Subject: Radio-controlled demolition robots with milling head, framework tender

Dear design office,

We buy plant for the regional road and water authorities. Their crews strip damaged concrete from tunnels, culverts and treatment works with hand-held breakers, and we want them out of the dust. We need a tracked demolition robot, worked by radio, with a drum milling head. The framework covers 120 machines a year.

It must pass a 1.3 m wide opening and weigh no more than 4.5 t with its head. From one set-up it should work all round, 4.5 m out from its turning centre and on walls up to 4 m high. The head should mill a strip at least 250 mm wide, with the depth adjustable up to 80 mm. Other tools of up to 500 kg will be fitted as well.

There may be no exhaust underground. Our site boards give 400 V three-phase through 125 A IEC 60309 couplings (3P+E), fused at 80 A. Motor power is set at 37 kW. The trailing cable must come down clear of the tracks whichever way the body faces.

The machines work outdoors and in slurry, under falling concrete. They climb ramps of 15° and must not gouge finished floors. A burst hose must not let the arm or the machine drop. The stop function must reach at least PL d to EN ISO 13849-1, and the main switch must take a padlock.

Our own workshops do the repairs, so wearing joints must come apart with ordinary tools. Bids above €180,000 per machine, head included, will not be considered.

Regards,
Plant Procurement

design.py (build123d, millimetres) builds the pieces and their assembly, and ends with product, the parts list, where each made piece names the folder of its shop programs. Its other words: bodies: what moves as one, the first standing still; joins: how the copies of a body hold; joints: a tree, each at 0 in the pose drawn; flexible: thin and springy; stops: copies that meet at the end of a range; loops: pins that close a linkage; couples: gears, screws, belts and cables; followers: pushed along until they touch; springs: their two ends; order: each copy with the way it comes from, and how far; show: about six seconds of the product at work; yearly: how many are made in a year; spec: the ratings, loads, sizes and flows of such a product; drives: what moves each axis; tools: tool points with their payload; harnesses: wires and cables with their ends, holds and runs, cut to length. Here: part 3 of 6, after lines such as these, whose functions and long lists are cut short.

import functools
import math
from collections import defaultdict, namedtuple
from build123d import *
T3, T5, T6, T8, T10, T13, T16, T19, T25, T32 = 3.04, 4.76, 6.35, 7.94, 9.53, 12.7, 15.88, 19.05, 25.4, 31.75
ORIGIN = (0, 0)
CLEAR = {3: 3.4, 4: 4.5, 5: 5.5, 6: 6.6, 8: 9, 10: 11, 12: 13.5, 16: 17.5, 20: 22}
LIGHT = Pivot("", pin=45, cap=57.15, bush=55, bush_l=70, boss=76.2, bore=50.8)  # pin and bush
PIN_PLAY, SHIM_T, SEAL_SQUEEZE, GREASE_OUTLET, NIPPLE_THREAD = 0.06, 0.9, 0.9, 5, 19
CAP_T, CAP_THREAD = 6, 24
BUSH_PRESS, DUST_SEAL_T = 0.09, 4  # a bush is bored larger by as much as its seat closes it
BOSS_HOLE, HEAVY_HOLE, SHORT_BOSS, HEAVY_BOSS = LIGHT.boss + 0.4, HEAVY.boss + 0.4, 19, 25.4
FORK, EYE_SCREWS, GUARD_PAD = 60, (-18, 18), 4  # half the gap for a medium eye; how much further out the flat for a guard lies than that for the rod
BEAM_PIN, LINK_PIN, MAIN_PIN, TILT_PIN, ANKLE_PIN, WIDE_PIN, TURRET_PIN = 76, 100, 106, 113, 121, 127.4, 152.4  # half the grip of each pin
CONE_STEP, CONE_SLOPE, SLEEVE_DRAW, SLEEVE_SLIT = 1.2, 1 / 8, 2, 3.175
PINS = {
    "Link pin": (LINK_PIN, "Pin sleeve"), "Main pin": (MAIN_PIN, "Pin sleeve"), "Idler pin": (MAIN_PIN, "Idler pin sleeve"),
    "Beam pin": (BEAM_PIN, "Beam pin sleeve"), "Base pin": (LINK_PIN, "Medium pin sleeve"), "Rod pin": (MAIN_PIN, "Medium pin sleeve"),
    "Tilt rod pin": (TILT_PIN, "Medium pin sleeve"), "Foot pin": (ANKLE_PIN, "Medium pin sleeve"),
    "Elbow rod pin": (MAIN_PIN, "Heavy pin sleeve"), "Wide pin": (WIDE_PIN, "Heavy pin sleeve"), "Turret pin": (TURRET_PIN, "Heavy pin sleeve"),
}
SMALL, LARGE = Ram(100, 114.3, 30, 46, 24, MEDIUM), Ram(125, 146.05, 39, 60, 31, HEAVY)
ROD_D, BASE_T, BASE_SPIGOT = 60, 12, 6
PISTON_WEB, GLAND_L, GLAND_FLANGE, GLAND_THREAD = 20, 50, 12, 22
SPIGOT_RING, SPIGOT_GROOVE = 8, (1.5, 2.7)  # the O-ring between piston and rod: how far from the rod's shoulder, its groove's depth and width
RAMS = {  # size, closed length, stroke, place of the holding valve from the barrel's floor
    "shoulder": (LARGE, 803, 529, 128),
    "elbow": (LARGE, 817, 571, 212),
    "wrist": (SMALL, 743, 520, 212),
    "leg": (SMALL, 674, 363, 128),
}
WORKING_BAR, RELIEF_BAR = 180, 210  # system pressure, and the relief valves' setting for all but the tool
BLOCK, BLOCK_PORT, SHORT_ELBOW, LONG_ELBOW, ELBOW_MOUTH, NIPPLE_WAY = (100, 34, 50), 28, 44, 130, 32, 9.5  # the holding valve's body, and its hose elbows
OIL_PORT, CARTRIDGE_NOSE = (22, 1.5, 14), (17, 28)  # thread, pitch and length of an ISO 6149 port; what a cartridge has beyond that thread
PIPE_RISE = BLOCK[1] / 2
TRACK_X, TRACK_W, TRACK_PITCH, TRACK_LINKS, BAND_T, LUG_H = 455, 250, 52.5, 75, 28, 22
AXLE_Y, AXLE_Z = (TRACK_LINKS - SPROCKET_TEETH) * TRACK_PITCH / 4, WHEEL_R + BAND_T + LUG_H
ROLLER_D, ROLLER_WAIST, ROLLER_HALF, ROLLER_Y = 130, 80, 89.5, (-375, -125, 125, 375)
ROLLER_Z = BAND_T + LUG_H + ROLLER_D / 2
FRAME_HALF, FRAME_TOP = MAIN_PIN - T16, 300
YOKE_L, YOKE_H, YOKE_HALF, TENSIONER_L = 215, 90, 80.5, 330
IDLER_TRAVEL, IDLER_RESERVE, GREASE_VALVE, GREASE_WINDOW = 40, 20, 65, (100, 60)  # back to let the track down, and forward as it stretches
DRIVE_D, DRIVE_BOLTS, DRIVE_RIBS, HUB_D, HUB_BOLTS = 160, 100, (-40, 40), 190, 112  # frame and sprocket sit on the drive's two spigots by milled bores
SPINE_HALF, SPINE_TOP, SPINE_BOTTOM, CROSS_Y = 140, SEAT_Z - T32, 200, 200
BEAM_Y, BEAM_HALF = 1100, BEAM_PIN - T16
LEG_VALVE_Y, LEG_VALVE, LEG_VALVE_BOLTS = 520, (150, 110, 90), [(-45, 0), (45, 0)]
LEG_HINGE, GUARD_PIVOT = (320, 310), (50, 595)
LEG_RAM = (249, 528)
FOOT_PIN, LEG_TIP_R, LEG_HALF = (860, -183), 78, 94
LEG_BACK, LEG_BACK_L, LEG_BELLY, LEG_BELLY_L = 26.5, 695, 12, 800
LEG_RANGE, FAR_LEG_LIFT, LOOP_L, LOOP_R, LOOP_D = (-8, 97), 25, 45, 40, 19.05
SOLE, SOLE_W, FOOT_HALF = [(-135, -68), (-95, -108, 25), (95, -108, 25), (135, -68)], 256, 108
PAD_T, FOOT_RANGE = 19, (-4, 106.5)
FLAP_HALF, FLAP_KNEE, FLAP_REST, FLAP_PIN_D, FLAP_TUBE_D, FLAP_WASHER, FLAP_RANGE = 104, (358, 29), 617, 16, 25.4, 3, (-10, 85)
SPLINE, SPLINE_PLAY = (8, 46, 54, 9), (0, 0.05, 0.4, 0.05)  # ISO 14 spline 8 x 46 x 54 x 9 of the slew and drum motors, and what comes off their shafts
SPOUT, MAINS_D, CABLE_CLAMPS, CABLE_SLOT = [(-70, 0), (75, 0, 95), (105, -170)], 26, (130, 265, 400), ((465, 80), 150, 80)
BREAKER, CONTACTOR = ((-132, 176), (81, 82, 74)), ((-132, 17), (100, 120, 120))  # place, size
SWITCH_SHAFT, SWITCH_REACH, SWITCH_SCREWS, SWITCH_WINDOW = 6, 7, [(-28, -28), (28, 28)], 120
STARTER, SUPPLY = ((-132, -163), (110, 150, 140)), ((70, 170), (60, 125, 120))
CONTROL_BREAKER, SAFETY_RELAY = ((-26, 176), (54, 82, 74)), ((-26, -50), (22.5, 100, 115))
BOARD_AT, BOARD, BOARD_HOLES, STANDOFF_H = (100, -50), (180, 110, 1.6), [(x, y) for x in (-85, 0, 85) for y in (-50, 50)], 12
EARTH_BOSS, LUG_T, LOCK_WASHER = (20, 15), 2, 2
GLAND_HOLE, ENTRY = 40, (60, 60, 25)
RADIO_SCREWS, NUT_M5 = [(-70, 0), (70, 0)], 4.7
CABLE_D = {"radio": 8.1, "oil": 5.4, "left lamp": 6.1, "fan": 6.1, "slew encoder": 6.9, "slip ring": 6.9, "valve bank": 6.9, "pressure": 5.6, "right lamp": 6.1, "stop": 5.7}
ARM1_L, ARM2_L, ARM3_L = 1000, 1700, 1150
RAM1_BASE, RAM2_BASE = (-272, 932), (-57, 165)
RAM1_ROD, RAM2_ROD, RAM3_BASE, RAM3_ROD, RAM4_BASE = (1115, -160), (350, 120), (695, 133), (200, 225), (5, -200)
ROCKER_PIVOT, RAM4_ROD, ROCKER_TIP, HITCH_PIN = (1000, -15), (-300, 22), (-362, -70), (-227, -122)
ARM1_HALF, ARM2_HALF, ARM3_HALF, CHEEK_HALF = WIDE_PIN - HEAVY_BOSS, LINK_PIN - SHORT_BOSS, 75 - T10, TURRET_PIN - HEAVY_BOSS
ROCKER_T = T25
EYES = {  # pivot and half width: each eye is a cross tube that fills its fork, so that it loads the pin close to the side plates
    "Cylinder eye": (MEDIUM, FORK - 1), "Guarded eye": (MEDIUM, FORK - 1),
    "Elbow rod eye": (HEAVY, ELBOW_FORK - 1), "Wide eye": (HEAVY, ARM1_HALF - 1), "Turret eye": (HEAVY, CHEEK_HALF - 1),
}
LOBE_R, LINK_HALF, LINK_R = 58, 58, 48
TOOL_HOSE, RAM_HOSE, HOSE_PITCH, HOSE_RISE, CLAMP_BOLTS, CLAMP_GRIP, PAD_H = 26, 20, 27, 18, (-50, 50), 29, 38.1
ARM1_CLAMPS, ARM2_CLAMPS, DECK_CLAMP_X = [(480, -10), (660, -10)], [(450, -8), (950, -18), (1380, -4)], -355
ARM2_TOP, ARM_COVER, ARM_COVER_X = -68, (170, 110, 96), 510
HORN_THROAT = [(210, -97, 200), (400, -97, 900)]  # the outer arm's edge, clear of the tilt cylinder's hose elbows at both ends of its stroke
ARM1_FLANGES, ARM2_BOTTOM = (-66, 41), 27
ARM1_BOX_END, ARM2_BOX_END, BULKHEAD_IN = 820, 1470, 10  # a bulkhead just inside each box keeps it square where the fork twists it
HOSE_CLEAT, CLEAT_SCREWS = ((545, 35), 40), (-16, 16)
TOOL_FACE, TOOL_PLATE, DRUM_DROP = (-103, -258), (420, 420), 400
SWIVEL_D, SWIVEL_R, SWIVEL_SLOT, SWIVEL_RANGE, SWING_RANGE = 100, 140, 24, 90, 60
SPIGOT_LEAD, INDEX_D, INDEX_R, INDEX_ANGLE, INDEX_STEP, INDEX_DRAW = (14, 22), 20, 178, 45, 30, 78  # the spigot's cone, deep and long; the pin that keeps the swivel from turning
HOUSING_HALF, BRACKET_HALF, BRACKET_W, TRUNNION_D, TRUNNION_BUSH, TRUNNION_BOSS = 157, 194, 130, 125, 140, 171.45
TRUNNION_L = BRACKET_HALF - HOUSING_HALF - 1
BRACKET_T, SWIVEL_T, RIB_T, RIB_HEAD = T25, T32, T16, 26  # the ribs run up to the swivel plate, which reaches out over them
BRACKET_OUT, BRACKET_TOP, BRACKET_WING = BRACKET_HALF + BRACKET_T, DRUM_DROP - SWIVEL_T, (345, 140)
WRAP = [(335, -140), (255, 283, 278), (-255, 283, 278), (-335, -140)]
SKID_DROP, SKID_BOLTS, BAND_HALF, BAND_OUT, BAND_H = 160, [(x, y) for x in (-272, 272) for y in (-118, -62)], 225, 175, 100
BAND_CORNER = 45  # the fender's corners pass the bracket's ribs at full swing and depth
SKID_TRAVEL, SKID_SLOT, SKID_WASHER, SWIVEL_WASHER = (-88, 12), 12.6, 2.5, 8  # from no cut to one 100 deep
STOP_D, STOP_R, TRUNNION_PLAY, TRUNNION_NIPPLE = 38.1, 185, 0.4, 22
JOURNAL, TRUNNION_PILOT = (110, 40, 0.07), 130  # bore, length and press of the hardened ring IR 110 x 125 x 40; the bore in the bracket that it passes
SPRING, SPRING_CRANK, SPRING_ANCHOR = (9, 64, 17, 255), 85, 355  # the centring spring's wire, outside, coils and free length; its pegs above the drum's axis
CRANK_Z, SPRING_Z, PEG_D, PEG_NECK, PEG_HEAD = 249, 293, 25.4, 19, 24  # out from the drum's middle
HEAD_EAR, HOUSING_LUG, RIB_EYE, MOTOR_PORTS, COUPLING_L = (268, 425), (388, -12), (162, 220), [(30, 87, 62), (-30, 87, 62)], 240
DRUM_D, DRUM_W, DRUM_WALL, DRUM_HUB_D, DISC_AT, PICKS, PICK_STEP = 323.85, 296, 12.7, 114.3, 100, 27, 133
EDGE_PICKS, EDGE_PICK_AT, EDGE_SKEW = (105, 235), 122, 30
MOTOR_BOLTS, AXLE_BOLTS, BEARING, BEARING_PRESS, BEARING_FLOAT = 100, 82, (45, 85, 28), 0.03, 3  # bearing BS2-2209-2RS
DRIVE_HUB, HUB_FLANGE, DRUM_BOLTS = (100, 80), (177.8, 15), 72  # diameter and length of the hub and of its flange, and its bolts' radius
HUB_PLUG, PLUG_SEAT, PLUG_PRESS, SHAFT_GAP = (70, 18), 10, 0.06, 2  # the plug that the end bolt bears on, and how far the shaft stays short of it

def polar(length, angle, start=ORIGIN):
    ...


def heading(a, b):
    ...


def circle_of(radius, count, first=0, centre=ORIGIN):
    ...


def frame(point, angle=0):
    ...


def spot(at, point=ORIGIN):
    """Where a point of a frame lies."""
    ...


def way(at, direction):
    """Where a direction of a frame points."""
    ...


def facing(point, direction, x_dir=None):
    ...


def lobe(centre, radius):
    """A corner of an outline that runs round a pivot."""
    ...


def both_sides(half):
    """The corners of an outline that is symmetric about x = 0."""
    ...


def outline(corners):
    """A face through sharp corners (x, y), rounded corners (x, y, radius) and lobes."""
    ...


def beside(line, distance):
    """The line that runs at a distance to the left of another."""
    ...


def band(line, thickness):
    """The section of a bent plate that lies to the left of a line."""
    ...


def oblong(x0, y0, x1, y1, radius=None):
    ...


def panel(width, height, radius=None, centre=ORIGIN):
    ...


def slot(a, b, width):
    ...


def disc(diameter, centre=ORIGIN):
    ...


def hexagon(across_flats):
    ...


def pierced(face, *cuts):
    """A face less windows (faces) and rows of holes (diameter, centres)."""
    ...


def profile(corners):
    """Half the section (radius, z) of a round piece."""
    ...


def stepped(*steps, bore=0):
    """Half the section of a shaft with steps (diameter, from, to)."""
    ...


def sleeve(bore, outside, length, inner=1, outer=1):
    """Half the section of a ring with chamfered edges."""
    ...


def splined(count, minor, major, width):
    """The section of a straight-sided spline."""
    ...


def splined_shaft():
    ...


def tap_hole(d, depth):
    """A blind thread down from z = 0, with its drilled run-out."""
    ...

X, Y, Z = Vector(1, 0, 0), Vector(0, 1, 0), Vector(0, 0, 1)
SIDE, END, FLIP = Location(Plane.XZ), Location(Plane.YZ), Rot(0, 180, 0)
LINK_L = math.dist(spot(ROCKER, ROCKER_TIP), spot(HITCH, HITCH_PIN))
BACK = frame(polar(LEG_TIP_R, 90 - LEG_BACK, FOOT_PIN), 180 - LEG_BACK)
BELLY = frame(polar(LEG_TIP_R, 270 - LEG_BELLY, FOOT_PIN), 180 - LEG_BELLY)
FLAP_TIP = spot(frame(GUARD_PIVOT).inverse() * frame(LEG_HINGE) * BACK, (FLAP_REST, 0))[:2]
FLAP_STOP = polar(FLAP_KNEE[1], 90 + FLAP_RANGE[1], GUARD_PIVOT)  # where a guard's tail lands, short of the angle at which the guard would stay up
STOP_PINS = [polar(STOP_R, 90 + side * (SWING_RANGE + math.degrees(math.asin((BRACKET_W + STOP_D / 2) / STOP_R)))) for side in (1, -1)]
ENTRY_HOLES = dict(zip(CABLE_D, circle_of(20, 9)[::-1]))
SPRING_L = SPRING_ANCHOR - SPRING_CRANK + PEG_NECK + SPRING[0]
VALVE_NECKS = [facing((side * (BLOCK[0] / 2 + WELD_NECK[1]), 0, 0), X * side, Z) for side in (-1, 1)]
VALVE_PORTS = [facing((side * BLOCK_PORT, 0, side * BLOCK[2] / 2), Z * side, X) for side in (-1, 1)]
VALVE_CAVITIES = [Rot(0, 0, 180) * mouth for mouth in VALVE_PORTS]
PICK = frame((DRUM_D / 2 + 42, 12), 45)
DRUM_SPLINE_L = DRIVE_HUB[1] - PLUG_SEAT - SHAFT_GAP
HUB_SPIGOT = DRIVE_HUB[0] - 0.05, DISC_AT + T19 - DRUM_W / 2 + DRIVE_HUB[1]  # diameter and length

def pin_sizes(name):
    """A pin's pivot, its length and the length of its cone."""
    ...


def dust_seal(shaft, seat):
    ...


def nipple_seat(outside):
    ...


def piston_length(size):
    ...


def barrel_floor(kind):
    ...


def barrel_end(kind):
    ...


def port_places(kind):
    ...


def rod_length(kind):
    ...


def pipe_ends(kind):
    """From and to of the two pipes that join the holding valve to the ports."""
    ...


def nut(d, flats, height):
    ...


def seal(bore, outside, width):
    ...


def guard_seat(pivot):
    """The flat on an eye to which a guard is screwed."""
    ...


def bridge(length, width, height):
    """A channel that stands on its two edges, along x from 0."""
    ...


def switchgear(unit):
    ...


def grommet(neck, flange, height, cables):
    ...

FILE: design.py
def make_switch_handle():
    with BuildPart() as piece:
        revolve(stepped((20, -T3, 4), (40, 4, 9), (20, 9, 12.1), (44, 12.1, 16)))
        extrude(Pos(0, 0, 16) * slot((0, -26), (0, 26), 14), 16)
        extrude(Pos(0, 0, -T3) * panel(SWITCH_SHAFT + 0.2, SWITCH_SHAFT + 0.2), T3 + SWITCH_REACH + 0.2, mode=Mode.SUBTRACT)
        with Locations(*[facing((0, y, 24), X) for y in (-18, 18)]):
            Hole(8.5 / 2, 10)  # for padlocks
    return piece.part


def make_contactor():
    return switchgear(CONTACTOR)


def make_soft_starter():
    return switchgear(STARTER)


def make_power_supply():
    return switchgear(SUPPLY)


def make_control_breaker():
    return switchgear(CONTROL_BREAKER)


def make_safety_relay():
    return switchgear(SAFETY_RELAY)


def make_earth_boss():
    return seal(8, *EARTH_BOSS)


def make_radio_receiver():
    with BuildPart() as piece:
        extrude(pierced(panel(160, 90, 8), (CLEAR[5], RADIO_SCREWS)), 6)
        extrude(panel(120, 90, 8), 50)
    return piece.part


def make_cable_gland():
    return grommet(disc(GLAND_HOLE), GLAND_HOLE + 8, 16, [(MAINS_D, ORIGIN)])


def make_signal_grommet():
    return grommet(panel(*ENTRY), ENTRY[0] + 12, 4, [(CABLE_D[name], at) for name, at in ENTRY_HOLES.items()])


def make_stop_cable_grommet():
    return grommet(panel(*ENTRY), ENTRY[0] + 12, 4, [(CABLE_D["stop"], ORIGIN)])


def make_controller_board():
    with BuildPart() as piece:
        extrude(pierced(panel(*BOARD[:2], 3), (3.2, BOARD_HOLES)), BOARD[2])
    return piece.part


def make_board_standoff():
    with BuildPart() as piece:
        extrude(hexagon(5.5), STANDOFF_H)
        extrude(disc(3), -5)
        extrude(Pos(0, 0, STANDOFF_H) * disc(3), -7, mode=Mode.SUBTRACT)
    return piece.part


def make_emergency_stop_button():
    with BuildPart() as piece:
        revolve(stepped((21, -45, -16), (22, -16, 0), (30, 0, 14), (40, 14, 26)))
    return piece.part


def make_button_nut():
    with BuildPart() as piece:
        extrude(pierced(hexagon(27), disc(22)), 6)
    return piece.part


# Arm

def clamp_holes(clamps):
    return [(x, y + offset) for x, y in clamps for offset in CLAMP_BOLTS]


def make_lower_arm_side():
    with BuildPart() as piece:
        extrude(pierced(outline([lobe(ORIGIN, 76), (560, -78, 600), lobe(RAM1_ROD, LOBE_R), lobe((ARM1_L, 0), 70), (840, 60, 300), (140, 60, 120), lobe(RAM2_BASE, 64)]),
                        (HEAVY_HOLE, [ORIGIN, (ARM1_L, 0), RAM1_ROD, RAM2_BASE])), T16)
    return piece.part


def make_lower_arm_flange():
    with BuildPart() as piece:
        extrude(oblong(20, -ARM1_HALF, ARM1_BOX_END, ARM1_HALF), T10)
    return piece.part


def make_lower_arm_bulkhead():
    with BuildPart() as piece:
        extrude(oblong(ARM1_FLANGES[0] + T10, -ARM1_HALF, ARM1_FLANGES[1], ARM1_HALF), T10)
    return piece.part


def make_clamp_pad():
    with BuildPart() as piece:
        extrude(pierced(panel(25.4, 124), (8, clamp_holes([ORIGIN]))), PAD_H)
    return piece.part


def make_middle_arm_side():
    with BuildPart() as piece:
        extrude(pierced(outline([lobe(ORIGIN, 74), (1600, -76, 300), lobe((ARM2_L, 0), 62), (1450, 66, 500), (1050, 46, 500), (890, 46, 150), lobe(RAM3_BASE, LOBE_R), lobe(RAM2_ROD, LOBE_R)]),
                        (HEAVY_HOLE, [ORIGIN, RAM2_ROD]), (BOSS_HOLE, [(ARM2_L, 0), RAM3_BASE]), (8, clamp_holes(ARM2_CLAMPS))), T13)
    return piece.part


def make_middle_arm_top():
    with BuildPart() as piece:
        extrude(oblong(0, -ARM2_HALF, 1590, ARM2_HALF), T13)
    return piece.part


def make_arm_top_cover():
    return bridge(*ARM_COVER)


def make_middle_arm_bottom():
    with BuildPart() as piece:
        extrude(oblong(50, -ARM2_HALF, ARM2_BOX_END, ARM2_HALF), T13)
    return piece.part


def make_middle_arm_bulkhead():
    with BuildPart() as piece:
        extrude(oblong(ARM2_TOP + T13, -ARM2_HALF, ARM2_BOTTOM, ARM2_HALF), T10)
    return piece.part


def make_outer_arm_side():
    with BuildPart() as piece:
        extrude(pierced(outline([lobe(ORIGIN, 62), lobe(RAM4_BASE, 54), *HORN_THROAT, (780, -81, 900), lobe((ARM3_L, 0), 64), (440, 76, 280), lobe(RAM3_ROD, 54)]),
                        (BOSS_HOLE, [ORIGIN, (ARM3_L, 0), ROCKER_PIVOT, RAM3_ROD, RAM4_BASE]), (5, [spot(frame(*HOSE_CLEAT), (0, y)) for y in CLEAT_SCREWS])), T10)
    return piece.part


def make_outer_arm_back():
    with BuildPart() as piece:
        extrude(oblong(0, -ARM3_HALF, 1090, ARM3_HALF), T8)
    return piece.part


def make_outer_arm_belly():
    with BuildPart() as piece:
        extrude(band([(1120, 58), (438, 69, 287), (322, 179)], T8), ARM3_HALF, both=True)
    return piece.part


def make_rocker():
    with BuildPart() as piece:
        extrude(pierced(outline([lobe(ORIGIN, 54), (-160, 108, 330), lobe(RAM4_ROD, 54), lobe(ROCKER_TIP, 54), (-190, 26, 180)]),
                        (LIGHT.pin, [ORIGIN, ROCKER_TIP]), (BOSS_HOLE, [RAM4_ROD])), ROCKER_T)
    return piece.part


def make_link_side():
    with BuildPart() as piece:
        extrude(pierced(slot(ORIGIN, (LINK_L, 0), 2 * LINK_R + 8), (BOSS_HOLE, [ORIGIN, (LINK_L, 0)])), T13)
    return piece.part


def make_link_web():
    with BuildPart() as piece:
        extrude(pierced(oblong(65, -LINK_HALF, LINK_L - 50, LINK_HALF), slot((88, 0), (115, 0), 20), slot((LINK_L - 93, 0), (LINK_L - 66, 0), 20)), T8)
    return piece.part


def make_hitch_cheek():
    with BuildPart() as piece:
        left, right, base = TOOL_FACE[0] - TOOL_PLATE[0] / 2 + 10, TOOL_FACE[0] + TOOL_PLATE[0] / 2 - 10, TOOL_FACE[1] + T25
        extrude(pierced(outline([(left, base), (right, base), (right, -70, 150), lobe(ORIGIN, 60), (-130, -60, 80), lobe(HITCH_PIN, 60), (-300, -160, 8), lobe((-328, -193), 36)]),
                        (BOSS_HOLE, [ORIGIN, HITCH_PIN]), (42, [(-328, -193)])), T16)
    return piece.part


def make_hitch_plate():
    with BuildPart() as piece:
        extrude(pierced(panel(TOOL_PLATE[0], TOOL_PLATE[1] - 40, 80), disc(SWIVEL_D + 0.4), (21, circle_of(SWIVEL_R, 3)), (INDEX_D, [polar(INDEX_R, INDEX_ANGLE)])), T25)
    return piece.part


def make_hose_clamp():
    with BuildPart() as piece:
        extrude(Plane.YZ * pierced(oblong(-62, 0, 62, 2 * HOSE_RISE), disc(TOOL_HOSE, (0, HOSE_RISE)), (RAM_HOSE, [(-HOSE_PITCH, HOSE_RISE), (HOSE_PITCH, HOSE_RISE)])), 12.5, both=True)
        with Locations(*[(*at, 2 * HOSE_RISE) for at in clamp_holes([ORIGIN])]):
            CounterBoreHole(CLEAR[8] / 2, 7.5, 2 * HOSE_RISE - CLAMP_GRIP)
    return piece.part


def make_deck_hose_clamp():
    with BuildPart() as piece:
        extrude(Plane.YZ * pierced(outline([(-17, 0), (80, 0), (80, 10), (20, 10), (20, 145), (-17, 145)]),
                                   *[disc(TOOL_HOSE if k == 2 else RAM_HOSE, (0, 40 + HOSE_PITCH * k)) for k in range(4)]), 12.5, both=True)
        extrude([disc(CLEAR[8], (0, y)) for y in (38, 66)], 10, mode=Mode.SUBTRACT)
    return piece.part

# Milling head

def pick_holder(skew):
    """skew: how far its pick points out toward +z."""
    turned = PICK * Rot(0, -skew, 0)
    with BuildPart() as piece:
        extrude(turned * outline([(-110, 12), (-36, -19), (0, -19), (0, 19), (-45, 73)]), 17, both=True)
        extrude(disc(DRUM_D), DRUM_W, both=True, mode=Mode.SUBTRACT)
        extrude(turned * facing((0, 0, 0), -X) * disc(16), 30, mode=Mode.SUBTRACT)
    return piece.part


def bracket_arm(bolts, ears=False):
    """With ears, it spreads into wings that end above the swing of the housing's posts."""
    top, (x, y) = BRACKET_TOP, HEAD_EAR
    edge = TOOL_PLATE[0] / 2 + 16
    winged = [(BRACKET_W, BRACKET_WING[1], 25), (*BRACKET_WING, 25), (x - 16, y - 48, 15), (x + 38, y - 30, 30), (x + 38, y + 48, 35), (edge, y + 48, 30), (edge, top, 8)]
    flank = winged if ears else [(BRACKET_W, 270, 60), (200, top - 35, 20), (200, top)]
    with BuildPart() as piece:
        extrude(pierced(outline([lobe(ORIGIN, BRACKET_W), *both_sides(flank)]), disc(TRUNNION_PILOT), (12, bolts),
                        *[slot((side * (x - 2), y - 2), (side * (x - 2), y + 8), 38) for side in (-1, 1) if ears]), BRACKET_T)
    return piece.part


def spring_peg(start):
    groove = SPRING_Z - start
    with BuildPart() as piece:
        revolve(stepped((PEG_D, 0, groove - 5), (PEG_NECK, groove - 5, groove + 5), (PEG_HEAD, groove + 5, groove + 12)))
        chamfer(piece.faces().sort_by(Axis.Z)[-1].edge(), 1.5)
    return piece.part


def swivel_slots():
    """From and to, in degrees, of the middle lines of the swivel plate's slots."""
    short = math.degrees((SWIVEL_SLOT - 20.4) / 2 / SWIVEL_R)
    return [(120 * k - SWIVEL_RANGE + short, 120 * k - short) for k in range(3)]


def swivel_plate_blank():
    with BuildPart() as piece:
        extrude(pierced(panel(TOOL_PLATE[0], 2 * round(BRACKET_OUT + RIB_HEAD + 5), 12), disc(SWIVEL_D + 0.4),
                        (INDEX_D, [polar(INDEX_R, INDEX_ANGLE - turn) for turn in range(0, SWIVEL_RANGE + 1, INDEX_STEP)])), -SWIVEL_T)
    return piece.part


def make_swivel_plate():
    with BuildPart() as piece:
        add(swivel_plate_blank())
        with BuildSketch():
            for start, end in swivel_slots():
                SlotArc(Edge.make_circle(SWIVEL_R, start_angle=start, end_angle=end), SWIVEL_SLOT)
        extrude(amount=-SWIVEL_T, mode=Mode.SUBTRACT)
    return piece.part


def make_swivel_spigot():
    with BuildPart() as piece:
        r, big, grip = 63.5 / 2, SWIVEL_D / 2, SWIVEL_T + T25 + 4
        revolve(profile([(r, 0), (big - 1, 0), (big, 1), (big, grip - 6), (big - 1.5, grip), (big - SPIGOT_LEAD[0], grip + SPIGOT_LEAD[1]), (r, grip + SPIGOT_LEAD[1])]))
    return piece.part


def make_index_pin():
    with BuildPart() as piece:
        revolve(stepped((INDEX_D - 0.1, -73, 0), (30, 0, 6), (22, 6, 26), (36, 26, 36), (14, 36, 41)))
        chamfer(piece.faces().sort_by(Axis.Z)[0].edge(), 2)
    return piece.part


def make_motor_bracket_arm():
    return bracket_arm(circle_of(MOTOR_BOLTS, 6, 30))


def make_axle_bracket_arm():
    return bracket_arm(circle_of(AXLE_BOLTS, 4, 45), ears=True)


def make_bracket_rib():
    with BuildPart() as piece:
        extrude(outline([(0, -20), (115, -20, 10), (115, 140, 20), (RIB_HEAD, BRACKET_TOP), (0, BRACKET_TOP)]), RIB_T)
    return piece.part


def make_motor_roof():
    with BuildPart() as piece:
        extrude(pierced(oblong(RIB_T - BRACKET_W, 0, BRACKET_W - RIB_T, 112), slot((-35, 62), (35, 62), 56)), T8)
    return piece.part


def make_housing_side():
    with BuildPart() as piece:
        extrude(pierced(outline(beside(WRAP, -12)), disc(TRUNNION_BOSS + 0.4), (12, SKID_BOLTS)), T13)
    return piece.part


def make_housing_wrap():
    with BuildPart() as piece:
        extrude(band(WRAP, T8), HOUSING_HALF, both=True)
    return piece.part


def make_trunnion_boss():
    with BuildPart() as piece:
        revolve(sleeve(TRUNNION_BUSH, TRUNNION_BOSS, TRUNNION_L))
        extrude(facing((0, 0, TRUNNION_NIPPLE), X) * disc(8), TRUNNION_BOSS, mode=Mode.SUBTRACT)
    return piece.part


def make_trunnion_bush():
    with BuildPart() as piece:
        revolve(Pos(0, 0, DUST_SEAL_T) * sleeve(TRUNNION_D + TRUNNION_PLAY, TRUNNION_BUSH + BUSH_PRESS, TRUNNION_L - 2 * DUST_SEAL_T))
        extrude(facing((0, 0, TRUNNION_NIPPLE), X) * disc(GREASE_OUTLET), TRUNNION_BOSS, mode=Mode.SUBTRACT)
    return piece.part


def make_trunnion_seal():
    return dust_seal(TRUNNION_D, TRUNNION_BUSH)


def make_trunnion_ring():
    with BuildPart() as piece:
        revolve(sleeve(JOURNAL[0], TRUNNION_D - 0.05, JOURNAL[1]))
    return piece.part


def make_swing_stop():
    with BuildPart() as piece:
        extrude(disc(STOP_D), BRACKET_OUT - HOUSING_HALF - T13)
    return piece.part


def make_crank_post():
    with BuildPart() as piece:
        length = CRANK_Z - HOUSING_HALF - T13
        extrude(disc(STOP_D), length)
        with Locations((0, 0, length)):
            add(tap_hole(12, 20), mode=Mode.SUBTRACT)
    return piece.part


def make_spring_crank():
    with BuildPart() as piece:
        extrude(pierced(outline([lobe(STOP_PINS[0], 24), (0, 25, 60), lobe(STOP_PINS[1], 24), lobe((0, SPRING_CRANK), 30)]), (CLEAR[12], STOP_PINS)), T10)
    return piece.part


def make_crank_peg():
    return spring_peg(CRANK_Z + T10)


def make_anchor_peg():
    return spring_peg(BRACKET_OUT)


def make_centring_spring():
    return seal(SPRING[1] - 2 * SPRING[0], SPRING[1], SPRING_L)


def make_housing_lug():
    with BuildPart() as piece:
        foot = [polar(along, heading(*WRAP[:2]), WRAP[0]) for along in (40, 205)]
        extrude(pierced(outline([foot[0], lobe(HOUSING_LUG, 36), foot[1]]), (40, [HOUSING_LUG])), T13)
    return piece.part


def make_rib_eye():
    with BuildPart() as piece:
        extrude(pierced(outline([(BRACKET_W, RIB_EYE[1] - 35), lobe(RIB_EYE, 24), (BRACKET_W, RIB_EYE[1] + 35)]), (26, [RIB_EYE])), T10)
    return piece.part


def make_skid():
    with BuildPart() as piece:
        (left, lower), (_, upper), play = *SKID_BOLTS[:2], (SKID_SLOT - 12) / 2
        extrude(pierced(outline(both_sides([(385, -SKID_DROP, 50), (400, -40, 40), (345, 62, 40), (235, 62, 35), (195, -110, 12)])),
                        *[slot((x, lower - SKID_TRAVEL[1] + play), (x, upper - SKID_TRAVEL[0] - play), SKID_SLOT) for x in (left, -left)]), T10)
    return piece.part


def make_motor_fender():
    with BuildPart() as piece:
        extrude(band(both_sides([(BAND_HALF, 0), (BAND_HALF, BAND_OUT - BAND_CORNER, 25), (BAND_HALF - BAND_CORNER, BAND_OUT, 25)]), T10), BAND_H)
    return piece.part


def make_drum_shell():
    with BuildPart() as piece:
        extrude(pierced(disc(DRUM_D), disc(DRUM_D - 2 * DRUM_WALL)), DRUM_W / 2, both=True)
    return piece.part


def drum_disc(*cuts):
    with BuildPart() as piece:
        extrude(pierced(disc(DRUM_D - 2 * DRUM_WALL - 0.4), *cuts), T19)
    return piece.part


def make_drum_disc():
    return drum_disc(disc(DRUM_HUB_D + 0.4))


def make_drum_drive_disc():
    return drum_disc(disc(DRIVE_HUB[0]), (12, circle_of(DRUM_BOLTS, 8)))


def drive_hub_blank():
    (d, length), (spigot, under) = DRIVE_HUB, HUB_SPIGOT
    with BuildPart() as piece:
        revolve(stepped((spigot, 0, under), (HUB_FLANGE[0], under, under + HUB_FLANGE[1]), (d, under + HUB_FLANGE[1], length), bore=SPLINE[1]))
        extrude(disc(HUB_PLUG[0]), PLUG_SEAT, mode=Mode.SUBTRACT)
        chamfer([edge for k in (0, -1) for edge in piece.faces().sort_by(Axis.Z)[k].edges()], 1)
    return piece.part


def make_drum_drive_hub():
    with BuildPart() as piece:
        add(drive_hub_blank())
        extrude([splined(*SPLINE), *[disc(CLEAR[12], at) for at in circle_of(DRUM_BOLTS, 8)]], DRIVE_HUB[1], mode=Mode.SUBTRACT)
    return piece.part


def make_hub_plug():
    with BuildPart() as piece:
        revolve(sleeve(CLEAR[16], HUB_PLUG[0] + PLUG_PRESS, HUB_PLUG[1], 0.5))
    return piece.part


def make_drum_bearing_hub():
    with BuildPart() as piece:
        seat = (BEARING[1] - BEARING_PRESS) / 2
        revolve(profile([(38, 0), (DRUM_HUB_D / 2, 0), (DRUM_HUB_D / 2, 50), (seat + 1, 50), (seat, 49), (seat, 50 - BEARING[2]), (38, 50 - BEARING[2])]))
    return piece.part


def make_drum_bearing_inner_ring():
    with BuildPart() as piece:
        revolve(stepped((58, 0, 4.1), (70, 4.1, BEARING[2] - 4.1), (58, BEARING[2] - 4.1, BEARING[2]), bore=BEARING[0]))  # with its rollers
    return piece.part


def make_drum_bearing_outer_ring():
    with BuildPart() as piece:
        add(seal(58.1, BEARING[1], BEARING[2]))
        revolve(stepped((70.1, 4, BEARING[2] - 4)), mode=Mode.SUBTRACT)
    return piece.part


def trunnion_steps():
    """The seat of a trunnion ring, and the pilot behind it."""
    start = HOUSING_HALF - BRACKET_OUT
    return (JOURNAL[0] + JOURNAL[2], start, start + JOURNAL[1]), (TRUNNION_PILOT - 0.05, start + JOURNAL[1], 0)


def make_stub_axle():
    with BuildPart() as piece:
        shoulder = DRUM_W / 2 - BRACKET_OUT
        revolve(stepped((BEARING[0] - 0.02, shoulder - BEARING[2] - BEARING_FLOAT, shoulder + BEARING_FLOAT), (56, shoulder + BEARING_FLOAT, HOUSING_HALF - BRACKET_OUT),
                        *trunnion_steps(), (196.85, 0, 14)))  # the bearing floats on it
        chamfer([piece.faces().filter_by(Plane.XY).sort_by(Axis.Z)[k].outer_wire().edge() for k in (0, 2, 3, -1)], 1)
        extrude([disc(CLEAR[12], at) for at in circle_of(AXLE_BOLTS, 4, 45)], 14, mode=Mode.SUBTRACT)
    return piece.part


def make_drum_motor():
    with BuildPart() as piece:
        revolve(stepped(*trunnion_steps(), (226, 0, 14), (170, 14, 105), (130, 105, 122)))
        chamfer([piece.faces().filter_by(Plane.XY).sort_by(Axis.Z)[k].outer_wire().edge() for k in (0, 1)], 1)
        extrude(Pos(0, 0, 36) * oblong(-58, 50, 58, 87, 6), 52)
        extrude([disc(CLEAR[12], at) for at in circle_of(MOTOR_BOLTS, 6, 30)], 14, mode=Mode.SUBTRACT)
        extrude([facing(at, Y) * disc(OIL_PORT[0]) for at in MOTOR_PORTS], -OIL_PORT[2] - 3, mode=Mode.SUBTRACT)
        revolve(stepped((65.1, -70, 29.8), (91, 29.8, 80)), mode=Mode.SUBTRACT)
    return piece.part


def make_drum_motor_shaft():
    with BuildPart() as piece:
        flange = BRACKET_OUT - DRUM_W / 2
        extrude(splined_shaft(), -DRUM_SPLINE_L)
        revolve(stepped((65, 0, flange + 30), (90, flange + 30, flange + 79.8)))
        extrude(Pos(0, 0, -DRUM_SPLINE_L) * disc(16), 36, mode=Mode.SUBTRACT)
    return piece.part


def make_hose_coupling():
    with BuildPart() as piece:
        revolve(stepped((OIL_PORT[0], -OIL_PORT[2], 0), (24, 0, 95), (34, 95, 130), (38, 130, 175), (32, 175, COUPLING_L)))
        extrude([Pos(0, 0, z) * hexagon(33) for z in (0, 78, COUPLING_L - 20)], 14)
    return piece.part


def make_pick_holder():
    return pick_holder(0)


def make_left_edge_holder():
    return pick_holder(-EDGE_SKEW)


def make_right_edge_holder():
    return pick_holder(EDGE_SKEW)


def make_pick():
    with BuildPart() as piece:
        revolve(profile([(0, -28), (8, -28), (8, 0), (16, 0), (16, 7), (11, 12), (7, 44), (0, 55)]))
    return piece.part


# Fasteners

def hex_bolt(d, length):
    flats, height = {8: (13, 5.3), 10: (16, 6.4), 12: (18, 7.5), 16: (24, 10), 20: (30, 12.5)}[d]
    with BuildPart() as piece:
        extrude(hexagon(flats), height)
        extrude(disc(d), -length)
    return piece.part


def cap_screw(d, length):
    head, key = {3: (5.5, 2.5), 5: (8.5, 4), 8: (13, 6), 12: (18, 10), 16: (24, 14)}[d]
    with BuildPart() as piece:
        revolve(stepped((d, -length, 0), (head, 0, d)))
        extrude(Pos(0, 0, d) * hexagon(key), -0.55 * d, mode=Mode.SUBTRACT)
    return piece.part


def button_screw(d, length):
    head, height, key = {8: (14, 4.4, 5), 10: (17.5, 5.5, 6)}[d]
    with BuildPart() as piece:
        revolve(profile([(0, -length), (d / 2, -length), (d / 2, 0), (head / 2, 0), (head / 2, height, height - 0.8), (0, height)]))
        extrude(Pos(0, 0, height) * hexagon(key), -0.6 * height, mode=Mode.SUBTRACT)
    return piece.part


def make_bolt_m8x16():
    return hex_bolt(8, 16)


def make_bolt_m8x25():
    return hex_bolt(8, 25)


def make_bolt_m10x25():
    return hex_bolt(10, 25)


def make_bolt_m12x25():
    return hex_bolt(12, 25)


def make_bolt_m16x40():
    return hex_bolt(16, 40)


def make_bolt_m16x45():
    return hex_bolt(16, 45)


def make_bolt_m16x90():
    return hex_bolt(16, 90)


def make_swivel_bolt():
    return hex_bolt(20, 90)


def make_swivel_nut():
    return nut(20, 30, 20)


def make_skid_bolt():
    return hex_bolt(12, 25)


def make_earth_bolt():
    with BuildPart() as piece:
        add(Pos(0, 0, LOCK_WASHER) * hex_bolt(8, 16))
        extrude(disc(17), LOCK_WASHER)
    return piece.part


def make_nut_m5():
    return nut(5, 8, NUT_M5)


def make_screw_m3x6():
    return cap_screw(3, 6)


def make_screw_m5x12():
    return cap_screw(5, 12)


def make_screw_m5x16():
    return cap_screw(5, 16)


def make_screw_m5x45():
    return cap_screw(5, 45)


def make_screw_m8x40():
    return cap_screw(8, 40)


def make_screw_m12x35():
    return cap_screw(12, 35)


def make_screw_m12x45():
    return cap_screw(12, 45)


def make_screw_m16x50():
    return cap_screw(16, 50)


def make_button_screw_m8x16():
    return button_screw(8, 16)


def make_button_screw_m8x25():
    return button_screw(8, 25)


def make_button_screw_m10x16():
    return button_screw(10, 16)


def make_skirt_washer():
    return seal(8.4, 16, 1.6)


def make_hood_washer():
    return seal(10.5, 20, 2)


def make_swivel_washer():
    return seal(21, 44, SWIVEL_WASHER)


def make_skid_washer():
    return seal(13, 25.4, SKID_WASHER)


def make_guard_washer():
    return seal(17, 50, FLAP_WASHER)


def make_guard_clip():
    return seal(12, 23, 1.3)


# The copies: where each stands, what it moves with, how it is joined and when it goes in

PLACES, BODIES = defaultdict(list), defaultdict(list, chassis=[])
JOINS, JOINTS, LOOPS, STOPS, COUPLES, FOLLOWERS, SPRINGS, DRIVES, FLOWS = [], [], [], [], [], [], [], [], []
PORTS = {}  # each cylinder's two hose ends
ALONG = Rot(0, 90, 0)  # lays a round piece's axis along x
UPRIGHT = Rot(-90, 0, 0)  # lays a flat piece's thickness along y


def put(name, at, body):
    PLACES[name].append(at)
    BODIES[body].append(f"{name}-{len(PLACES[name])}")
    return BODIES[body][-1]


def place_of(copy):
    name, _, number = copy.rpartition("-")
    return PLACES[name][int(number) - 1]


def listed(copies):
    return [copies] if isinstance(copies, str) else list(copies)


def join(how, these, those):
    JOINS.extend([a, b, how] for a in listed(these) for b in listed(those))


def step(copies, direction=None, travel=0, at=Location()):
    return {"put": listed(copies)} | ({"from": way(at, Vector(direction).normalized()), "travel": travel} if direction else {})


def axial(copies, travel, sign=1):
    """Steps in which copies come in along their own z."""
    alike = defaultdict(list)
    for copy in listed(copies):
        alike[tuple(round(v, 6) + 0 for v in way(place_of(copy), Z * sign))].append(copy)
    return [step(names, direction, travel) for direction, names in alike.items()]


def led(copy, *moves):
    """A step with several straight moves, from the copy's place outward."""
    return {"put": [copy], "path": [tuple(move) for move in moves if any(move)]}


def singly(steps):
    return [one | {"put": [copy]} for one in steps for copy in one["put"]]


def group(name, *steps):
    return {"group": name, "steps": list(steps)}


def screws(name, at, points, body, travel=50):
    return axial([put(name, at * Pos(*point), body) for point in points], travel)


def plates(name, at, half, thickness, body):
    """Two like plates, their inner faces at -half and +half."""
    return [put(name, at * Pos(0, 0, z), body) for z in (-half - thickness, half)]


def opposed(name, at, start, body):
    """Two round pieces that point away from each other, from -start and +start."""
    return [put(name, at * turn * Pos(0, 0, start), body) for turn in (FLIP, Location())]


def hinge(name, on, moves, at, **more):
    JOINTS.append({"name": name, "type": "hinge", "on": on, "moves": moves, "at": spot(at), "axis": way(at, Z), **more})


def drive(joint, by, rated, peak, speed, brake=True):
    DRIVES.append({"joint": joint, "by": by, "rated": rated, "peak": peak, "speed": speed, "brake": brake})


def bosses(name, at, start, sides, body):
    pair = opposed(name, at, start, body)
    for one, side in zip(pair, sides):
        join("weld", one, side)
    return axial(pair, 130)


def sized(pivot, piece):
    return f"{pivot.name} {piece}".strip().capitalize()


def bushed(hub, half, body, pivot=LIGHT):
    bushes = opposed(sized(pivot, "bush"), place_of(hub), half - DUST_SEAL_T - pivot.bush_l, body)
    seals = opposed(sized(pivot, "dust seal"), place_of(hub), half - DUST_SEAL_T, body)
    join("press", bushes + seals, hub)  # dust seals, like rod wipers, come oversize and have their seat's size here
    return [*axial(bushes, 90), *axial(seals, 20)]


def greased(hub, outside, body):
    return axial(put("Grease nipple", place_of(hub) * nipple_seat(outside), body), 10)


def pinned(at, name, body):
    """A pin from -z; its sleeve, cap and bolt from +z."""
    (half, expander), (pivot, length, cone) = PINS[name], pin_sizes(name)
    end = at * Pos(0, 0, half + SLEEVE_DRAW)
    shaft, wedge = put(name, at * Pos(0, 0, -half), body), put(expander, end * Pos(0, 0, -cone), body)
    return [*axial(shaft, length + 10, -1), *(screws("Pin nipple", at * FLIP, [(0, 0, half + CAP_T)], body, 18) if pivot == LIGHT else []),
            *axial(wedge, cone + 5), *axial(put(sized(pivot, "pin cap"), end, body), 15), *screws("Bolt M12x25", end, [(0, 0, CAP_T)], body, 30)]


def earth_stud(at, sheet, body):
    """A boss welded on a sheet whose face is at z = 0, and the locked bolt that holds a cable lug on it."""
    pad, over_lug = put("Earth boss", at, body), at * Pos(0, 0, EARTH_BOSS[1] + LUG_T)
    join("weld", pad, sheet)
    return [*axial(pad, 20), *screws("Earth bolt", over_lug, [ORIGIN], body, 20)]


def guarded(name, pivot, eye, body):
    at = place_of(eye)
    return [step(put(name, at, body), -Y, 150, at), *screws("Button screw M8x16", at * guard_seat(pivot), [(x, 0, T5) for x in EYE_SCREWS], body, 25)]


def cylinder(name, kind, eye_names, base, tip, across, on, pushes, speed, hose_angle=180):
    """A cylinder between two pins. Gives the step that builds it aside, and its base eye."""
    size, closed, stroke, valve_x = RAMS[kind]
    at, length, pivot = facing(base, across, Vector(tip) - Vector(base)), math.dist(base, tip), size.pivot
    outer, inner, family, big = f"{name} barrel", f"{name} rod", kind.capitalize(), "Large" if size == LARGE else "Small"
    floor, end, rod_x, exposed = barrel_floor(kind), barrel_end(kind), length - pivot.flat - rod_length(kind), kind in ("elbow", "wrist")
    piston_x, rise = rod_x - piston_length(size), size.outside / 2 + PIPE_RISE

    def on_axis(piece, x, body, y=0):
        return put(piece, at * Pos(x, y) * ALONG, body)

    tube, cap = on_axis(f"{family} barrel", 0, outer), on_axis(f"{big} cylinder base", pivot.flat, outer)
    base_eye, rod_eye = put(eye_names[0], at, outer), put(eye_names[1], at * Pos(length, 0) * FLIP, inner)
    pipes = [on_axis(piece, ends[0], outer, rise) for piece, ends in zip(("Long base pipe" if exposed else "Short base pipe", f"{family} pipe"), pipe_ends(kind))]
    ports = [put("Port boss", at * facing((x, size.outside / 2, 0), Y, X * side), outer) for x, side in zip(port_places(kind), (1, -1))]
    block = at * Pos(floor + valve_x, rise) * Rot(180 * (size == LARGE), 0, 0)  # turned over, the port nearer the base faces the valve bank
    valve, strap = put("Holding valve", block, outer), on_axis(f"{big} valve strap", floor + valve_x, outer)
    cartridges = [put("Valve cartridge", block * cavity, outer) for cavity in VALVE_CAVITIES]
    elbows = [put("Long hose elbow" if exposed else "Short hose elbow", block * mouth * Rot(0, 0, side * hose_angle), outer) for side, mouth in zip((-1, 1), VALVE_PORTS)]
    nipple = (ELBOW_MOUTH, 0, (LONG_ELBOW if exposed else SHORT_ELBOW) - BLOCK[2] / 2 - 1)
    PORTS[name] = sorted(({"on": e, "by": "fitting", "at": spot(place_of(e), nipple), "out": way(place_of(e), X)} for e in elbows), key=lambda port: port["at"][1])
    head = on_axis(f"{big} gland", end, outer)
    ring, lip, wiper = on_axis(f"{big} gland ring", end - 41.5, outer), on_axis("Rod seal", end - 10, outer), on_axis("Rod wiper", end + GLAND_FLANGE - 6, outer)
    bar, ram, packing = on_axis(f"{family} piston rod", rod_x, inner), on_axis(f"{big} piston", piston_x, inner), on_axis(f"{big} piston seal", piston_x + 18, inner)
    lock_nut, inner_ring = on_axis(f"{big} piston nut", rod_x - PISTON_WEB - size.nut, inner), on_axis(f"{big} spigot ring", rod_x - SPIGOT_RING, inner)
    base_bushes, rod_bushes = ([*bushed(eye, EYES[piece][1], body, pivot), *greased(eye, pivot.eye, body)] for eye, piece, body in zip((base_eye, rod_eye), eye_names, (outer, inner)))
    join("weld", cap, [tube, base_eye])  # MAG, as all welds here
    join("weld", bar, rod_eye)
    join("weld", ports, tube)  # beyond the travel of the piston's seal
    for one, port in zip(pipes, ports):
        join("weld", one, [port, valve])  # socket welds, pressure-tested before the cartridges go in
    join("clamp", strap, [tube, valve])
    join("press", wiper, head)
    travel = [closed - length, closed + stroke - length]
    hinge(f"{name} cylinder", on, outer, at)
    JOINTS.append({"name": f"{name} stroke", "type": "slide", "on": outer, "moves": inner, "at": spot(at, (end, 0)), "axis": way(at, X), "range": travel})
    # One force for both ways, that of the side that lifts: the shoulder pulls, the others push
    # The brake is the holding valve: it shuts both chambers, and pressure in either hose opens the other's way out
    area = math.pi / 4 * (size.bore ** 2 - (ROD_D ** 2 if kind == "shoulder" else 0))
    drive(f"{name} stroke", [tube, ram], *(round(pressure / 10 * area, -3) for pressure in (WORKING_BAR, RELIEF_BAR)), speed)
    STOPS.extend({"joint": f"{name} stroke", "at": limit, "between": [ram, other]} for limit, other in zip(travel, (cap, head)))
    FLOWS.extend({"of": "oil", "bar": WORKING_BAR, "in": spot(block * neck, (0, 0, 3)), "out": spot(at, (x, size.bore / 2 - 1.5)), "bore": 3}
                 for neck, x in zip(VALVE_NECKS, (floor + 4, end - GLAND_L - 4)))
    LOOPS.append({"between": [inner, pushes], "at": tip, "axis": way(at, Z)})
    return group(
        f"{name} cylinder", step(tube), step(cap, -X, 30, at), step(base_eye, -X, 30, at),
        group(f"{name} pipes", step(valve), *[step(copy, X * side, 25, at) for pair in (pipes, ports) for copy, side in zip(pair, (-1, 1))]), step(f"@{name} pipes", Y, 30, at),
        *base_bushes, {"put": [strap], "in_place": "opened"}, *axial(cartridges, 35), *axial(elbows, 20),
        group(f"{name} rod", step(bar), step(rod_eye, X, 30, at), *rod_bushes,
              group(f"{name} gland", step(head), step(ring, -X, 20, at), step(lip, X, 30, at), step(wiper, X, 20, at)), step(f"@{name} gland", -X, length, at),
              group(f"{name} piston", step(ram), step(packing, -X, 40, at), step(inner_ring, X, 20, at)),
              step(f"@{name} piston", -X, 60, at), step(lock_nut, -X, 40, at)),
        step(f"@{name} rod", X, end, at), *(guarded("Barrel guard", pivot, base_eye, outer) if name == "tilt" else []),
        *(guarded({"elbow": "Elbow guard", "wrist": "Rod guard", "tilt": "Tilt guard"}[name], pivot, rod_eye, inner) if exposed else []),
    ), base_eye


def chassis_frame():
    body = "chassis"
    floor, seat = put("Chassis floor", Pos(0, 0, SPINE_BOTTOM - T10), body), put("Ring seat", Pos(0, 0, SPINE_TOP), body)
    sides = plates("Chassis side", END, SPINE_HALF - T19, T19, body)
    tops = [put("Chassis top", Rot(0, 0, turn) * Pos(0, 0, SPINE_TOP), body) for turn in (180, 0)]
    join("weld", [floor, seat, *tops], sides)
    steps = [step(floor), step(sides, Z, 50), step(seat, Z, 50), step(tops, Z, 50)]
    for side, wall in zip((-1, 1), sides):
        at = Pos(side * TRACK_X, 0)
        crosses = [put("Cross plate", Rot(0, 0, 90 - 90 * side) * SIDE * Pos(0, 0, y - T25 / 2), body) for y in (-CROSS_Y, CROSS_Y)]
        inner, outer = (put(name, at * END * Pos(0, 0, out * (FRAME_HALF + T16 / 2) - T16 / 2), body) for name, out in (("Inner track plate", -side), ("Outer track plate", side)))
        top = put("Track frame top", at * Pos(0, 0, FRAME_TOP), body)
        bulkhead = put("Tensioner bulkhead", at * Pos(0, YOKE_L + TENSIONER_L + 2 * T19 - AXLE_Y, AXLE_Z) * SIDE, body)
        ribs = [put("Drive rib", Pos(side * (TRACK_X - MAIN_PIN), 0, AXLE_Z + z) * Rot(0, 90 - 90 * side, 0), body) for z in DRIVE_RIBS]
        join("weld", ribs, [inner, crosses[side < 0]])
        join("weld", crosses, [wall, seat, inner])
        join("weld", [top, bulkhead], [inner, outer])
        steps += [step(crosses, X * side, 250), step(inner, X * side, 50), step(ribs, X * -side, 60),
                  step(bulkhead, X * side, 50), step(outer, X * side, 50), step(top, X * side, 220)]
    for end, top in zip((-1, 1), tops):
        at = Rot(0, 0, 90 + 90 * end) * Pos(0, -BEAM_Y) * SIDE
        pair = [put("Inner beam plate", at * Pos(0, 0, -BEAM_PIN), body), put("Outer beam plate", at * Pos(0, 0, BEAM_HALF), body)]
        between = [put("Beam floor", at * Pos(0, 190) * UPRIGHT, body), put("Guard stop", at * Pos(0, FLAP_STOP[1] - T10) * UPRIGHT, body)]
        between += [put(name, at * Pos(*point), body) for name, pivot in (("Leg hinge tube", LEG_HINGE), ("Guard tube", GUARD_PIVOT)) for point in both_sides([pivot])]
        join("weld", between, pair)
        join("weld", pair[0], [*sides, top, floor])
        steps += [group(f"beam {end}", step(pair[0]), step(between, Z, 60, at), step(pair[1], Z, 60, at),
                        *[s for point in both_sides([LEG_RAM]) for s in bosses("Beam boss", at * Pos(*point), FORK, pair, body)]), step(f"@beam {end}", Z, 60, at)]
    for number in range(1, 5):
        steps += bushed(f"Leg hinge tube-{number}", MAIN_PIN - SHORT_BOSS - 1, body)
    for end in (-1, 1):
        at = Pos(0, end * LEG_VALVE_Y, SPINE_TOP)
        steps += [step(put("Leg valve", at, body), -Z, 320), *screws("Bolt M10x25", at * Pos(0, 0, T10), LEG_VALVE_BOLTS, body)]
    return steps


def crawler(name, side):
    def axle(y, z):
        return facing((side * TRACK_X, y, z), X * side, Y * side)

    out, steps = X * side, []
    belt = put("Rubber track", Pos(side * TRACK_X, 0, AXLE_Z) * END, "chassis")
    at = axle(AXLE_Y, AXLE_Z)
    motor, hub, sprocket = put("Travel motor", at * Pos(0, 0, -FRAME_HALF), "chassis"), put("Travel hub", at, f"{name} sprocket"), put("Sprocket", at, f"{name} sprocket")
    hinge(f"{name} track", "chassis", f"{name} sprocket", at)
    drive(f"{name} track", [motor, hub], 3200, 3600, 210)

    front, yoke = Pos(side * TRACK_X, -AXLE_Y, AXLE_Z), f"{name} yoke"
    arms, back = plates("Yoke arm", front * END, YOKE_HALF, T8, yoke), put("Yoke back", front * Pos(0, YOKE_L + T19) * SIDE, yoke)
    tensioner, plunger = (put(piece, front * facing((0, YOKE_L + T19, 0), Y, out), body) for piece, body in (("Track tensioner", "chassis"), ("Tensioner rod", yoke)))
    join("weld", back, arms)
    JOINTS.append({"name": f"{name} tension", "type": "slide", "on": "chassis", "moves": yoke, "at": spot(place_of(plunger)), "axis": tuple(Y),
                   "range": [0, IDLER_TRAVEL], "holds_by": [tensioner, plunger]})
    steps += [group(yoke, step(back), step(arms, -Y, 30), step([tensioner, plunger], Y, 30), *screws("Bolt M16x40", front * facing((0, YOKE_L, 0), -Y), [ORIGIN], yoke)),
              step(f"@{yoke}", -Y, 260), *screws("Bolt M16x40", front * facing((0, YOKE_L + TENSIONER_L + 2 * T19, 0), Y), [ORIGIN], "chassis")]
    idler = axle(-AXLE_Y, AXLE_Z)
    wheel, tube = put("Idler wheel", idler, f"{name} idler"), put("Pivot tube", idler, f"{name} idler")
    join("weld", wheel, tube)
    hinge(f"{name} idler", yoke, f"{name} idler", idler)
    COUPLES.append({"follows": f"{name} idler", "drive": f"{name} track", "between": [wheel, sprocket], "belt": belt})
    steps += [group(f"{name} idler", step(wheel), *axial(tube, 110), *bushed(tube, ARM2_HALF - 1, f"{name} idler")),
              step(f"@{name} idler", -Y, 130), *pinned(idler * FLIP, "Idler pin", yoke)]
    slot_end = [f"{piece}-{len(PLACES['Idler pin'])}" for piece in ("Idler pin", "Outer track plate")]
    STOPS.extend({"joint": f"{name} tension", "at": limit, "between": pair} for limit, pair in ((0, [wheel, belt]), (IDLER_TRAVEL, slot_end)))
    for k, y in enumerate(ROLLER_Y, 1):
        body = f"{name} roller {k}"
        roller = put("Track roller", axle(y, ROLLER_Z), body)
        hinge(body, "chassis", body, axle(y, ROLLER_Z))  # the track turns it by friction
        steps += [group(body, step(roller), *bushed(roller, ROLLER_HALF, body)), step(f"@{body}", -Z, 130), *pinned(axle(y, ROLLER_Z) * FLIP, "Main pin", "chassis")]
    return [*steps, step([motor, hub], out, 320), *singly(screws("Screw M12x35", at * FLIP * Pos(0, 0, MAIN_PIN), circle_of(DRIVE_BOLTS, 8), "chassis", 90)),
            step(sprocket, out, 140), *screws("Screw M12x45", at * Pos(0, 0, T25 / 2), circle_of(HUB_BOLTS, 8), f"{name} sprocket"),
            {"put": [belt], "in_place": "opened"}]  # the track is endless, and is levered on while the tensioner is let down


def flap_lift(lift):
    """How far a leg guard turns up when its tip rides on a lifted leg."""
    back = frame(GUARD_PIVOT).inverse() * frame(LEG_HINGE, lift) * BACK
    above = spot(back.inverse())[1]
    return lift - LEG_BACK + math.degrees(math.asin(above / math.hypot(*FLAP_TIP))) - heading(ORIGIN, FLAP_TIP)

def outrigger(name, side, end, lift):
    beam = Pos(0, end * BEAM_Y) * Rot(0, 0, 90 - 90 * side) * SIDE
    at, inward = beam * frame(LEG_HINGE, lift), FLIP if side * end < 0 else Location()
    leg, foot, guard = f"{name} leg", f"{name} foot", f"{name} guard"
    sides = plates("Leg side", at, LEG_HALF, T8, leg)
    back, belly = put("Leg back", at * BACK * UPRIGHT, leg), put("Leg belly", at * BELLY * Pos(0, -T8) * UPRIGHT, leg)
    loop = put("Lashing loop", at * BACK * Pos(0, -LOOP_D / 2) * UPRIGHT, leg)
    join("weld", [back, belly], sides)
    join("weld", loop, back)
    ram, _ = cylinder(leg, "leg", ["Cylinder eye"] * 2, spot(beam, LEG_RAM), spot(at, FOOT_PIN), way(beam, -Z), "chassis", leg, 70)
    hinge(leg, "chassis", leg, at, range=[limit - lift for limit in LEG_RANGE])

    droop = FOOT_RANGE[0] if lift else 0
    ankle = at * frame(FOOT_PIN, droop)
    sole, pad, lugs = put("Foot sole", ankle, foot), put("Foot pad", ankle, foot), plates("Foot lug", ankle, FOOT_HALF, T13, foot)
    join("weld", lugs, sole)
    join("glue", pad, sole)
    # The foot swings freely, and the ground turns it flat
    hinge(foot, leg, foot, ankle, range=[limit - droop for limit in FOOT_RANGE], holds_by="load", after={f"{leg} stroke": -35})
    STOPS.extend({"joint": foot, "at": limit - droop, "between": [sole, other]} for limit, other in zip(FOOT_RANGE, (belly, loop)))

    pivot = beam * frame(GUARD_PIVOT, flap_lift(lift))
    top, cheeks = put("Leg guard top", pivot, guard), plates("Leg guard side", pivot, FLAP_HALF, T5, guard)
    join("weld", top, cheeks)
    hinge(guard, "chassis", guard, pivot, range=[limit - flap_lift(lift) for limit in FLAP_RANGE])
    STOPS.append({"joint": guard, "at": FLAP_RANGE[1] - flap_lift(lift), "between": [top, f"Guard stop-{1 + (end > 0)}"]})
    FOLLOWERS.append({"joint": guard, "between": [top, sides[0]], "toward": -1})
    guard_pin, washer = put("Guard pin", pivot * inward * Pos(0, 0, -FLAP_HALF - T5), "chassis"), put("Guard washer", pivot * inward * Pos(0, 0, FLAP_HALF + T5), "chassis")
    clip = put("Guard clip", place_of(washer) * Pos(0, 0, FLAP_WASHER + 0.3), "chassis")
    return [ram, step(f"@{leg} cylinder", X + Y, 250, beam), *pinned(beam * Pos(*LEG_RAM) * inward, "Beam pin", "chassis"),
            group(leg, step(sides[0]), step([back, belly], Z, 30, at), step(sides[1], Z, 30, at), step(loop, Y, 30, at),
                  *bosses("Short boss", at, MAIN_PIN - SHORT_BOSS, sides, leg), *bosses("Leg boss", at * Pos(*FOOT_PIN), FORK, sides, leg)),
            step(f"@{leg}", Vector(spot(at, FOOT_PIN)) - Vector(spot(beam, LEG_RAM)), 1100), *pinned(at * inward, "Main pin", leg),
            group(foot, step(sole), step(lugs, Y, 60, ankle), step(pad, -Y, 60, ankle)), step(f"@{foot}", X - Y, 220, ankle), *pinned(ankle * inward, "Foot pin", leg),
            group(guard, step(top), step(cheeks[0], -Z, 20, at), step(cheeks[1], Z, 20, at)), step(f"@{guard}", Z, 200),
            *axial(guard_pin, 240, -1), *axial(washer, 15), step(clip, -Z, 30)]
